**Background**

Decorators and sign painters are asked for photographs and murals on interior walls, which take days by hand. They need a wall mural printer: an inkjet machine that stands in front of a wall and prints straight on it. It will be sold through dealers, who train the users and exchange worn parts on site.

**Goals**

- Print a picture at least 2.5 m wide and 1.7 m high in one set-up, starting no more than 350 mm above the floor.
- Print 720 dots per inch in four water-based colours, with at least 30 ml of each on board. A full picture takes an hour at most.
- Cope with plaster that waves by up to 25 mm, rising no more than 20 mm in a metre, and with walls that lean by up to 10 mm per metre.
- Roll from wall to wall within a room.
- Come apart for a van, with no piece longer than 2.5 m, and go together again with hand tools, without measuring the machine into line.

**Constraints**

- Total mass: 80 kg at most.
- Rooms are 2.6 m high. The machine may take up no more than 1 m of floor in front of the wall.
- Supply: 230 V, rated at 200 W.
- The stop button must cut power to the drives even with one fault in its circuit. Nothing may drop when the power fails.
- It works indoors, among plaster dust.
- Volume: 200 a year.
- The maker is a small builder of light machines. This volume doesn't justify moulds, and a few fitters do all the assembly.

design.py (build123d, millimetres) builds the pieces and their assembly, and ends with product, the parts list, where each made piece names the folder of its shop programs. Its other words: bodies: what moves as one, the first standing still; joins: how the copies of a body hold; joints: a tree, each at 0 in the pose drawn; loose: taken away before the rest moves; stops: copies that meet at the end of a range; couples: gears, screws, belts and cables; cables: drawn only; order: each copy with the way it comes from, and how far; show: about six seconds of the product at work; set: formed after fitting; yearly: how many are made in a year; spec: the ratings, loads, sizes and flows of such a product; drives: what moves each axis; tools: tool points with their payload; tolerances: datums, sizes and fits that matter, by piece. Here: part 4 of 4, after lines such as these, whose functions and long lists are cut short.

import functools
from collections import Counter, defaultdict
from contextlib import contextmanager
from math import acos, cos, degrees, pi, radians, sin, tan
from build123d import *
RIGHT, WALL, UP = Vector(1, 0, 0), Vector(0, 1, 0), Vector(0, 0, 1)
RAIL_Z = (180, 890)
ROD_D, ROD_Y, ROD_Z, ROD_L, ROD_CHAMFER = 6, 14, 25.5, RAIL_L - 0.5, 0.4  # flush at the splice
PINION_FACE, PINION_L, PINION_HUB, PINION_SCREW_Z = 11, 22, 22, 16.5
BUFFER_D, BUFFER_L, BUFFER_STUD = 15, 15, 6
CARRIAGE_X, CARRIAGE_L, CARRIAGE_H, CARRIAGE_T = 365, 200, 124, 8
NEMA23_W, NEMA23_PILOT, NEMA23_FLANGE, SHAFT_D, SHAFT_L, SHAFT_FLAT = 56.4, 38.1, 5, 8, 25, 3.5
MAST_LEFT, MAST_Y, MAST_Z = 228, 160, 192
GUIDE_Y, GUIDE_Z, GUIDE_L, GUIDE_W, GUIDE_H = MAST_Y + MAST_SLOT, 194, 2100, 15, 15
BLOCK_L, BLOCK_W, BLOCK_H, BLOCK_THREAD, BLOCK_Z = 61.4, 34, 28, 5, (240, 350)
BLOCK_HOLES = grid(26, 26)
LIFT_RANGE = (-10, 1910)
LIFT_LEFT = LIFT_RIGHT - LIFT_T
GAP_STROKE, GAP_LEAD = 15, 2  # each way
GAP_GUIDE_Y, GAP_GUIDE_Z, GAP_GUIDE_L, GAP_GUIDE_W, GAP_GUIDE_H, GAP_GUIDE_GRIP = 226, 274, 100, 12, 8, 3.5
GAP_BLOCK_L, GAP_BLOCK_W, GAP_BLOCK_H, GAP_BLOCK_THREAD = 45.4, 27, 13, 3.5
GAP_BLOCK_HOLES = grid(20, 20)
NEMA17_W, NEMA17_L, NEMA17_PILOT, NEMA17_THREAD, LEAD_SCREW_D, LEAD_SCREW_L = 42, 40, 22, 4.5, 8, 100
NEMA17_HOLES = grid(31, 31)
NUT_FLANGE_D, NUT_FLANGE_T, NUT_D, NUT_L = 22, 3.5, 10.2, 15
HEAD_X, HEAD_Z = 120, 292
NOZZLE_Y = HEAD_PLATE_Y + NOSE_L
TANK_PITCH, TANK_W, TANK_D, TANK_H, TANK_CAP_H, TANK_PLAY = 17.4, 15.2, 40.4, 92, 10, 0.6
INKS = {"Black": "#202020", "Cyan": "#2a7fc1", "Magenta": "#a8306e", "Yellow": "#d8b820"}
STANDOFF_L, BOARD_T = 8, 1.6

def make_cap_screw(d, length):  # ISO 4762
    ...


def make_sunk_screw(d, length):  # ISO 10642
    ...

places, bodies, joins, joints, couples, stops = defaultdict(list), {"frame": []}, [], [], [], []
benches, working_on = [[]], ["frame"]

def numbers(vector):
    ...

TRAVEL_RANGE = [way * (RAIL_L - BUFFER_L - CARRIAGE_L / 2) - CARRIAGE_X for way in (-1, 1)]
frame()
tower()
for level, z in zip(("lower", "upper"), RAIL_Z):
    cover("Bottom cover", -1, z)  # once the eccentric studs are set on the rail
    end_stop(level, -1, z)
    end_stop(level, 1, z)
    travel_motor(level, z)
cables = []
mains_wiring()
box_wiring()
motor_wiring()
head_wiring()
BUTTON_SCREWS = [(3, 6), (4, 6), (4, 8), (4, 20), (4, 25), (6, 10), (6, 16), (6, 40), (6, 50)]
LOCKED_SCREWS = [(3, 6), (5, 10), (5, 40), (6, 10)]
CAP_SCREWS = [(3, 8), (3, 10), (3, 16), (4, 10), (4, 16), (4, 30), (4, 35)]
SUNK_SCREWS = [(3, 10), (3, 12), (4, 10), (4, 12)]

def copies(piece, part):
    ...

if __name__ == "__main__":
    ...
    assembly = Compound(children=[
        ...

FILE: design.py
        *copies("Cap screw M4x10", make_cap_screw(4, 10)),  # Cap screw M4x10
        *copies("Cap screw M4x16", make_cap_screw(4, 16)),  # Cap screw M4x16
        *copies("Cap screw M4x30", make_cap_screw(4, 30)),  # Cap screw M4x30
        *copies("Cap screw M4x35", make_cap_screw(4, 35)),  # Cap screw M4x35
        *copies("Countersunk screw M3x10", make_sunk_screw(3, 10)),  # Countersunk screw M3x10
        *copies("Countersunk screw M3x12", make_sunk_screw(3, 12)),  # Countersunk screw M3x12
        *copies("Countersunk screw M4x10", make_sunk_screw(4, 10)),  # Countersunk screw M4x10
        *copies("Countersunk screw M4x12", make_sunk_screw(4, 12)),  # Countersunk screw M4x12
    ])


def made(folder, material, finish):
    return {"folder": folder, "material": material, "finish": finish}


def bought(name, finish, material, grams, *threads):
    return {"bought": name, "finish": finish, "material": material, "grams": grams, **({"threads": list(threads)} if threads else {})}


def thread(male, d, pitch, start, end, at=(0, 0)):
    return {"male": male, "d": d, "pitch": pitch, "from": [*at, start], "to": [*at, end]}


SILVER, BLACK_ANODISED, BLACK, GUNMETAL = "#b9c0cc anodised", "#1b1d26 anodised", "#1b1d26 paint", "#4d4b52 paint"
PROFILE, ALUMINIUM, SHEET = "aluminium 6063-T6", "aluminium 6061-T6", "steel DC01"
BRAKED_CASTOR = "swivel castor 56 mm with rubber tyre and brake pedal, 40 kg, plate 56 x 72"
TRAVEL_MOTOR = "NEMA 23 stepper motor 57 x 76, 0.9 degrees a step, 2 N m, 2.8 A"
LIFT_MOTOR_UNIT = "NEMA 23 closed-loop stepper motor, 3 N m, 4 A, shaft 8 x 35 ground to e7 at its end, with 1000-line encoder and 24 V spring brake 2 N m"
GAP_MOTOR_UNIT = "NEMA 17 stepper motor 0.4 N m, 1 A, with Tr8x2 lead screw 100"
RACK_SET = "rack and pinion set CP5 in C45: racks 12 x 12 x 1495 with butting ends and dowel holes, anti-backlash split pinion of 20 teeth, sprung to 0.8 N m, bore 8"
IDLER_UNIT = "toothed idler HTD 5M, 20 teeth, for a 15 mm belt, with two bearings 608-2RS"
TRACK_ROLLER = "grooved track roller bearing LFR50/8-6-2RS, 8 x 24 x 11"

product = {
    "name": "Vertical wall mural printer",
    "yearly": 200,
    "pieces": {
        "Foot": made("foot", PROFILE, SILVER),
        "Upright": made("upright", PROFILE, SILVER),
        "Brace": made("brace", PROFILE, SILVER),
        "Brace plate": made("brace_plate", SHEET, GUNMETAL),
        "Foot angle": made("foot_angle", SHEET, GUNMETAL),
        "Leg": made("leg", ALUMINIUM, SILVER),
        "Rail bracket": made("rail_bracket", PROFILE, SILVER),
        "Splice plate": made("splice_plate", SHEET, "#77767d paint"),
        "Splice block": made("splice_block", ALUMINIUM, SILVER),
        "Left rail": {**made("left_rail", PROFILE, SILVER), "set": True},
        "Right rail": {**made("right_rail", PROFILE, SILVER), "set": True},
        "Running rod": made("running_rod", "hardened shaft steel", "steel"),
        "End stop": made("end_stop", "mild steel S235", "zinc steel"),
        "Home stop": made("home_stop", "mild steel S235", "zinc steel"),
        "Column": made("column", PROFILE, SILVER),
        "Carriage plate": made("carriage_plate", ALUMINIUM, BLACK_ANODISED),
        "Motor plate": made("motor_plate", ALUMINIUM, BLACK_ANODISED),
        "Pinion guard": made("pinion_guard", "PA12", "#14172a plastic"),
        "Top cover": made("top_cover", SHEET, BLACK),
        "Bottom cover": made("bottom_cover", SHEET, BLACK),
        "Roller stud": made("roller_stud", "free-cutting steel 11SMnPb30", "zinc steel"),
        "Eccentric stud": made("eccentric_stud", "free-cutting steel 11SMnPb30", "zinc steel"),
        "Mast bracket": made("mast_bracket", ALUMINIUM, BLACK_ANODISED),
        "Mast": made("mast", PROFILE, SILVER),
        "Lift motor bracket": made("lift_motor_bracket", ALUMINIUM, BLACK_ANODISED),
        "Pulley guard": made("pulley_guard", SHEET, "#a5a4b0 paint"),
        "Pulley housing": made("pulley_housing", ALUMINIUM, BLACK_ANODISED),
        "Top block": made("top_block", ALUMINIUM, SILVER),
        "Idler axle": made("idler_axle", "free-cutting steel 11SMnPb30", "zinc steel"),
        "Lift stop": made("lift_stop", "mild steel S235", "blackened steel"),
        "Control box": made("control_box", SHEET, "#2a2e3e paint"),
        "Lower lid": made("lower_lid", SHEET, "#2a2e3e paint"),
        "Upper lid": made("upper_lid", SHEET, "#2a2e3e paint"),
        "Chain anchor": made("chain_anchor", SHEET, "zinc steel"),
        "Lift plate": made("lift_plate", ALUMINIUM, SILVER),
        "Belt clamp": made("belt_clamp", ALUMINIUM, SILVER),
        "Clamp plate": made("clamp_plate", SHEET, "zinc steel"),
        "Gap motor bracket": made("gap_motor_bracket", ALUMINIUM, BLACK_ANODISED),
        "Head arm": made("head_arm", ALUMINIUM, BLACK_ANODISED),
        "Head plate": made("head_plate", ALUMINIUM, SILVER),
        "Skew cam": made("skew_cam", "free-cutting steel 11SMnPb30", "zinc steel"),
        "Nozzle guard": made("nozzle_guard", "PA12", "#d8d8dc plastic"),
        "Hood": made("hood", SHEET, "#9a99a6 paint"),
        "Hood lid": made("hood_lid", SHEET, "#9a99a6 paint"),
        "Sensor bracket": made("sensor_bracket", SHEET, "#9a99a6 paint"),
        "Tank holder": made("tank_holder", "PA12", "#14172a plastic"),
        "Main board": made("main_board", "FR4", "green"),
        "Head board": made("head_board", "FR4", "green"),
        **{f"Screw M{d}x{length}": {"bought": f"ISO7380 M{d}x{length}", "finish": "zinc steel"} for d, length in BUTTON_SCREWS},
        **{f"Cap screw M{d}x{length}": {"bought": f"ISO4762 M{d}x{length}"} for d, length in CAP_SCREWS},
        **{f"Countersunk screw M{d}x{length}": {"bought": f"ISO10642 M{d}x{length}", "finish": "zinc steel"} for d, length in SUNK_SCREWS},
        **{f"Thread lock screw M{d}x{length}": {"bought": f"ISO7380 M{d}x{length}", "finish": "zinc steel"} for d, length in LOCKED_SCREWS},
        "Thread lock set screw M4x8": {"bought": "ISO4026 M4x8"},
        "Washer M6": {"bought": "ISO7089 M6"},
        "Washer M8": {"bought": "ISO7089 M8"},
        "Nut M4": {"bought": "ISO4032 M4"},
        "Lock nut M4": {"bought": "ISO10511 M4"},
        "Lock nut M8": {"bought": "ISO7040 M8"},
        "Clinch nut": {"bought": "CLINCH M3"},
        "Toothed washer": bought("toothed lock washer DIN 6798 A, M4", "zinc steel", "steel", 0.2),
        "Dowel": {"bought": "ISO2338 6x30"},
        "Rest pin": {"bought": "ISO2338 6x24"},
        "Rack pin": {"bought": "ISO2338 4x18"},
        "Pivot pin": {"bought": "ISO2338 3x12"},
        "Stop pin": {"bought": "ISO2338 5x16"},
        "Earth stud": {"bought": "STUD M4x12"},
        "Bearing inner ring": {"bought": "BEARING 608"},
        "Bearing outer ring": {"bought": "BEARING 608"},
        "Cable gland": {"bought": "GLAND M16"},
        "Cable bush": bought("snap-in cable bush for a 14 mm hole in 6 mm plate", "black rubber", "rubber", 0.5),
        "Hole plug": bought("blind grommet for an 11 mm hole in 1.5 mm sheet", "black rubber", "rubber", 0.5),
        "Cable tie": bought("cable tie 4 mm", "black plastic", "PA6", 0.4),
        "Gland nut": bought("gland lock nut M16x1.5", "black plastic", "PA6", 1, thread(False, 16, 1.5, 0, 5)),
        "Panel nut": bought("panel nut M16x1", "nickel", "brass", 3, thread(False, 16, 1, 0, 3)),
        "Jog button nut": bought("panel nut M12x0.75", "nickel", "brass", 1.2, thread(False, 12, 0.75, 0, 2.5)),
        "Sensor nut": bought("sensor nut M18x1", "nickel", "brass", 8, thread(False, 18, 1, 0, 4)),
        "Slot nut": bought("slot nut M6 with spring ball, for slot 8", "zinc steel", "steel", 9, thread(False, 6, 1, -0.7, -7.5)),
        "Slot nut M4": bought("slot nut M4 with spring ball, for slot 6", "zinc steel", "steel", 3.6, thread(False, 4, 0.7, -0.5, -5.5)),
        "Standoff": bought("hexagon standoff M3 x 8, male and female", "brass", "brass", 2, thread(True, 3, 0.5, 0, -4), thread(False, 3, 0.5, STANDOFF_L, STANDOFF_L - 6)),
        "End cap": bought("end cap for slot profile 30 x 60, with ribbed pegs", "black plastic", "PA6", 7),
        "Buffer": bought("rubber buffer 15 x 15 with stud M4", "black rubber", "rubber", 6, thread(True, 4, 0.7, 0, -BUFFER_STUD)),
        "Braked castor plate": bought(BRAKED_CASTOR, "zinc steel", "steel", 90),
        "Braked castor fork": bought(BRAKED_CASTOR, "zinc steel", "steel", 130),
        "Locked castor fork": bought(BRAKED_CASTOR, "zinc steel", "steel", 130),
        "Braked castor wheel": bought(BRAKED_CASTOR, "#8b8a94 plastic", "PA6", 22),
        "Braked castor tyre": bought(BRAKED_CASTOR, "#45414d rubber", "rubber", 27),
        "Roller inner ring": bought(TRACK_ROLLER, "steel", "bearing steel", 6),
        "Roller": bought(TRACK_ROLLER, "steel", "bearing steel", 17),
        "Rod wiper": bought("oiled felt wiper for a 6 mm rod, in a holder with an M4 insert", "black plastic", "PA6", 4, thread(False, 4, 0.7, 0, 8)),
        "Travel motor": bought(TRAVEL_MOTOR, "#15151c paint", "steel", 700),
        "Travel motor end bell": bought(TRAVEL_MOTOR, "aluminium", "aluminium", 70),
        "Travel motor shaft": bought(TRAVEL_MOTOR, "steel", "steel", 300),
        "Rack": bought(RACK_SET, "blackened steel", "steel", 1450),
        "Pinion": bought(RACK_SET, "blackened steel", "steel", 88,
                         {"male": False, "d": 4, "pitch": 0.7, "from": [SHAFT_D / 2, 0, PINION_SCREW_Z], "to": [PINION_HUB / 2, 0, PINION_SCREW_Z]}),
        "Lift motor": bought(LIFT_MOTOR_UNIT, "#15151c paint", "steel", 1500),
        "Lift motor shaft": bought(LIFT_MOTOR_UNIT, "steel", "steel", 350),
        "Pulley": bought("timing pulley HTD 5M, 20 teeth, for a 15 mm belt, bore 8", "aluminium", "aluminium", 34,
                         *({"male": False, "d": 4, "pitch": 0.7, "from": numbers(way * SHAFT_D / 2), "to": numbers(way * 13)} for way in (RIGHT, WALL))),
        "Idler": bought(IDLER_UNIT, "black anodised", "aluminium", 38),
        "Idler inner ring": bought(IDLER_UNIT, "steel", "bearing steel", 8),
        "Drag chain end": bought("drag chain 10 x 20 inside, bend radius 63, 1200 long, with two end brackets and tie combs", "black plastic", "PA6", 4),  # the links, 250 g, are drawn with the cables
        "Belt": bought("endless toothed belt HTD 5M, 15 wide, 4430 long, steel cord", "black rubber", "TPU", 270),

        "Lift guide rail": bought("profile rail HGR15, 2100 long", "blackened steel", "steel", 3050),
        "Lift guide block": bought("guide block HGH15CA", "steel", "steel", 180, *(thread(False, 4, 0.7, BLOCK_H, BLOCK_H - BLOCK_THREAD, p) for p in BLOCK_HOLES)),
        "Gap guide rail": bought("profile rail MGN12, 100 long", "steel", "steel", 65),
        "Gap guide block": bought("guide block MGN12H", "steel", "steel", 54, *(thread(False, 3, 0.5, GAP_BLOCK_H, GAP_BLOCK_H - GAP_BLOCK_THREAD, p) for p in GAP_BLOCK_HOLES)),
        "Gap motor": bought(GAP_MOTOR_UNIT, "#15151c paint", "steel", 220, *(thread(False, 3, 0.5, 0, -NEMA17_THREAD, p) for p in NEMA17_HOLES)),
        "Lead screw": bought(GAP_MOTOR_UNIT, "stainless steel", "steel", 90, thread(True, LEAD_SCREW_D, GAP_LEAD, 3, LEAD_SCREW_L)),
        "Lead nut": bought("flanged lead nut Tr8x2", "brass", "brass", 12, thread(False, LEAD_SCREW_D, GAP_LEAD, NUT_FLANGE_T, NUT_FLANGE_T - NUT_L)),
        "Proximity sensor": bought("inductive home and limit switch 30 x 18 x 10, top sensing 5 mm, NPN, 24 V 10 mA", "black plastic", "PBT", 15),
        "Wall sensor": bought("laser distance sensor M18, 30 to 130 mm, 24 V 1 W", "brass", "brass", 45, thread(True, 18, 1, 20, -32)),
        "Printhead": bought("piezo inkjet printhead, 4 x 180 nozzles, 42 V 15 W", "dark grey plastic", "PPS", 110),
        "Nozzle cap": bought("push-on capping top for the printhead, with a stoppered Luer port", "black rubber", "rubber", 10),
        "NPN output transistor": bought("power transistor MJF15030, NPN, 150 V 8 A, isolated TO-220F", "black plastic", "PPS", 2),
        "PNP output transistor": bought("power transistor MJF15031, PNP, 150 V 8 A, isolated TO-220F", "black plastic", "PPS", 2),
        "Damper": bought("ink damper with filter and self-sealing pressure valve", "white plastic", "PP", 9),
        "Ink tank": bought("ink tank 40 ml, filled", "#6f7c9f plastic", "HDPE", 54, thread(True, 10, 1.5, TANK_H, TANK_H + TANK_CAP_H - 2)),
        **{f"{ink} tank cap": bought(f"vented tank cap with dip tube, {ink.lower()}", f"{colour} plastic", "PP", 2, thread(False, 10, 1.5, 0, TANK_CAP_H - 2)) for ink, colour in INKS.items()},
        "Power supply": bought("enclosed power supply with terminal covers, 100 to 240 V in, 24 V 200 W", "aluminium", "aluminium", 470),
        "Head supply": bought("enclosed power supply with terminal covers, 100 to 240 V in, 42 V 35 W", "aluminium", "aluminium", 210),
        "Travel driver": bought("stepper driver, 20 to 50 V, 4.2 A", "black plastic", "aluminium", 240),
        "Lift driver": bought("closed-loop stepper driver with encoder output, 20 to 50 V, 6 A", "black plastic", "aluminium", 270),
        "Mains inlet": bought("snap-in mains inlet IEC C14 with switch, fuse and insulating boot, 250 V 4 A", "black plastic", "PA6", 30),
        "Fan": bought("fan 60 x 15, 24 V 1.5 W", "black plastic", "PBT", 35),
        "Start button": bought("push button 16 mm, 1 NO, 24 V 3 A", "#1c8a64 plastic", "PA6", 12, thread(True, 16, 1, 0, -12)),
        "Stop button": bought("latching emergency stop button 16 mm, 2 NC, 24 V 3 A", "#8a1630 plastic", "PA6", 18, thread(True, 16, 1, 0, -12)),
        "Jog button": bought("push button 12 mm, 1 NO, 24 V 1 A", "nickel", "brass", 8, thread(True, 12, 0.75, 0, -12)),
        "USB socket": bought("panel socket USB, 16 mm", "dark grey plastic", "PA6", 12, thread(True, 16, 1, 0, -12)),
        "Circular socket": bought("circular panel socket M16, 10 poles, 60 V 3 A", "nickel", "zinc", 18, thread(True, 16, 1, 0, -12), thread(True, 14, 0.75, 2, 9)),
        "Circular plug": bought("keyed angled circular plug, 10 poles, 60 V 3 A", "black plastic", "zinc", 35, thread(False, 14, 0.75, 2, 9)),
        "Earth lug": bought("crimp ring terminal M4", "tin", "copper", 1),
    },
    "bodies": {**bodies, "frame": []},
    "joins": joins,
    "joints": [
        {"name": "travel", "type": "slide", "on": "frame", "moves": "tower", "at": [CARRIAGE_X, ROD_Y, RAIL_Z[0]], "axis": [1, 0, 0], "range": TRAVEL_RANGE},
        {"name": "lift", "type": "slide", "on": "tower", "moves": "lift", "at": [MAST_LEFT - GUIDE_H / 2, GUIDE_Y, sum(BLOCK_Z) / 2], "axis": [0, 0, 1], "range": LIFT_RANGE},
        {"name": "gap", "type": "slide", "on": "lift", "moves": "head", "at": [LIFT_LEFT - GAP_GUIDE_H / 2, GAP_GUIDE_Y, GAP_GUIDE_Z], "axis": [0, 1, 0], "range": [-GAP_STROKE, GAP_STROKE]},
        {"name": "cap", "type": "slide", "on": "head", "moves": "cap", "at": [HEAD_X, NOZZLE_Y, HEAD_Z], "axis": [0, 1, 0], "range": [0, 20], "loose": True},
        *joints,
    ],
    "stops": stops,
    "couples": [
        *couples,
        {"follows": "lift pulley", "drive": "lift", "between": ["Pulley-1", "Belt clamp-1"], "belt": "Belt-1"},
        {"follows": "idler", "drive": "lift pulley", "between": ["Idler-1", "Pulley-1"], "belt": "Belt-1"},
        {"follows": "lead screw", "drive": "gap", "ratio": -360 / GAP_LEAD, "between": ["Lead screw-1", "Lead nut-1"]},
    ],
    # Rated is the running torque at the stated speed: 2 x 1.2 N m and 1.75 N m on a pitch radius of 15.9 mm; 0.13 N m on a lead of 2 at 30%
    # Peak is what the motor holds at a standstill, or less
    "drives": [
        {"joint": "travel", "by": ["Travel motor-1", "Travel motor shaft-1"], "rated": 75, "peak": 120, "speed": 150},
        {"joint": "travel", "by": ["Travel motor-2", "Travel motor shaft-2"], "rated": 75, "peak": 120, "speed": 150},
        {"joint": "lift", "by": ["Lift motor-1", "Lift motor shaft-1"], "rated": 110, "peak": 180, "speed": 500, "brake": True},
        {"joint": "gap", "by": ["Gap motor-1", "Lead screw-1"], "rated": 120, "peak": 200, "speed": 15},
    ],
    "tools": [{"on": "Printhead-1", "at": [HEAD_X, NOZZLE_Y, HEAD_Z], "payload_kg": 0.3}],
    "tolerances": {"together": [["Left rail", "Right rail"]]},  # reamed one after the other from the two sides of one jig plate, and kept as a pair
    "cables": cables,
    "order": benches[0],
    "show": [
        {"move": {"cap": 20}, "seconds": 0.2},
        {"move": {"travel": -700, "gap": -10}, "seconds": 1},
        {"move": {"gap": 5}, "seconds": 0.3},
        {"move": {"lift": 1850}, "seconds": 1.5},
        {"move": {"travel": -600}, "seconds": 0.3},
        {"move": {"lift": 0, "gap": -5}, "seconds": 1.5},
        {"move": {"travel": -500}, "seconds": 0.3},
        {"move": {"lift": 1850, "gap": 5}, "seconds": 1.5},
        {"move": {"travel": 0, "lift": 0, "gap": 0}, "seconds": 1.5},
        {"move": {"cap": 0}, "seconds": 0.2},
    ],
    "spec": {"grams": 71000, "size": [3070, 770, 2340], "volts": 230, "watts": 200},
}
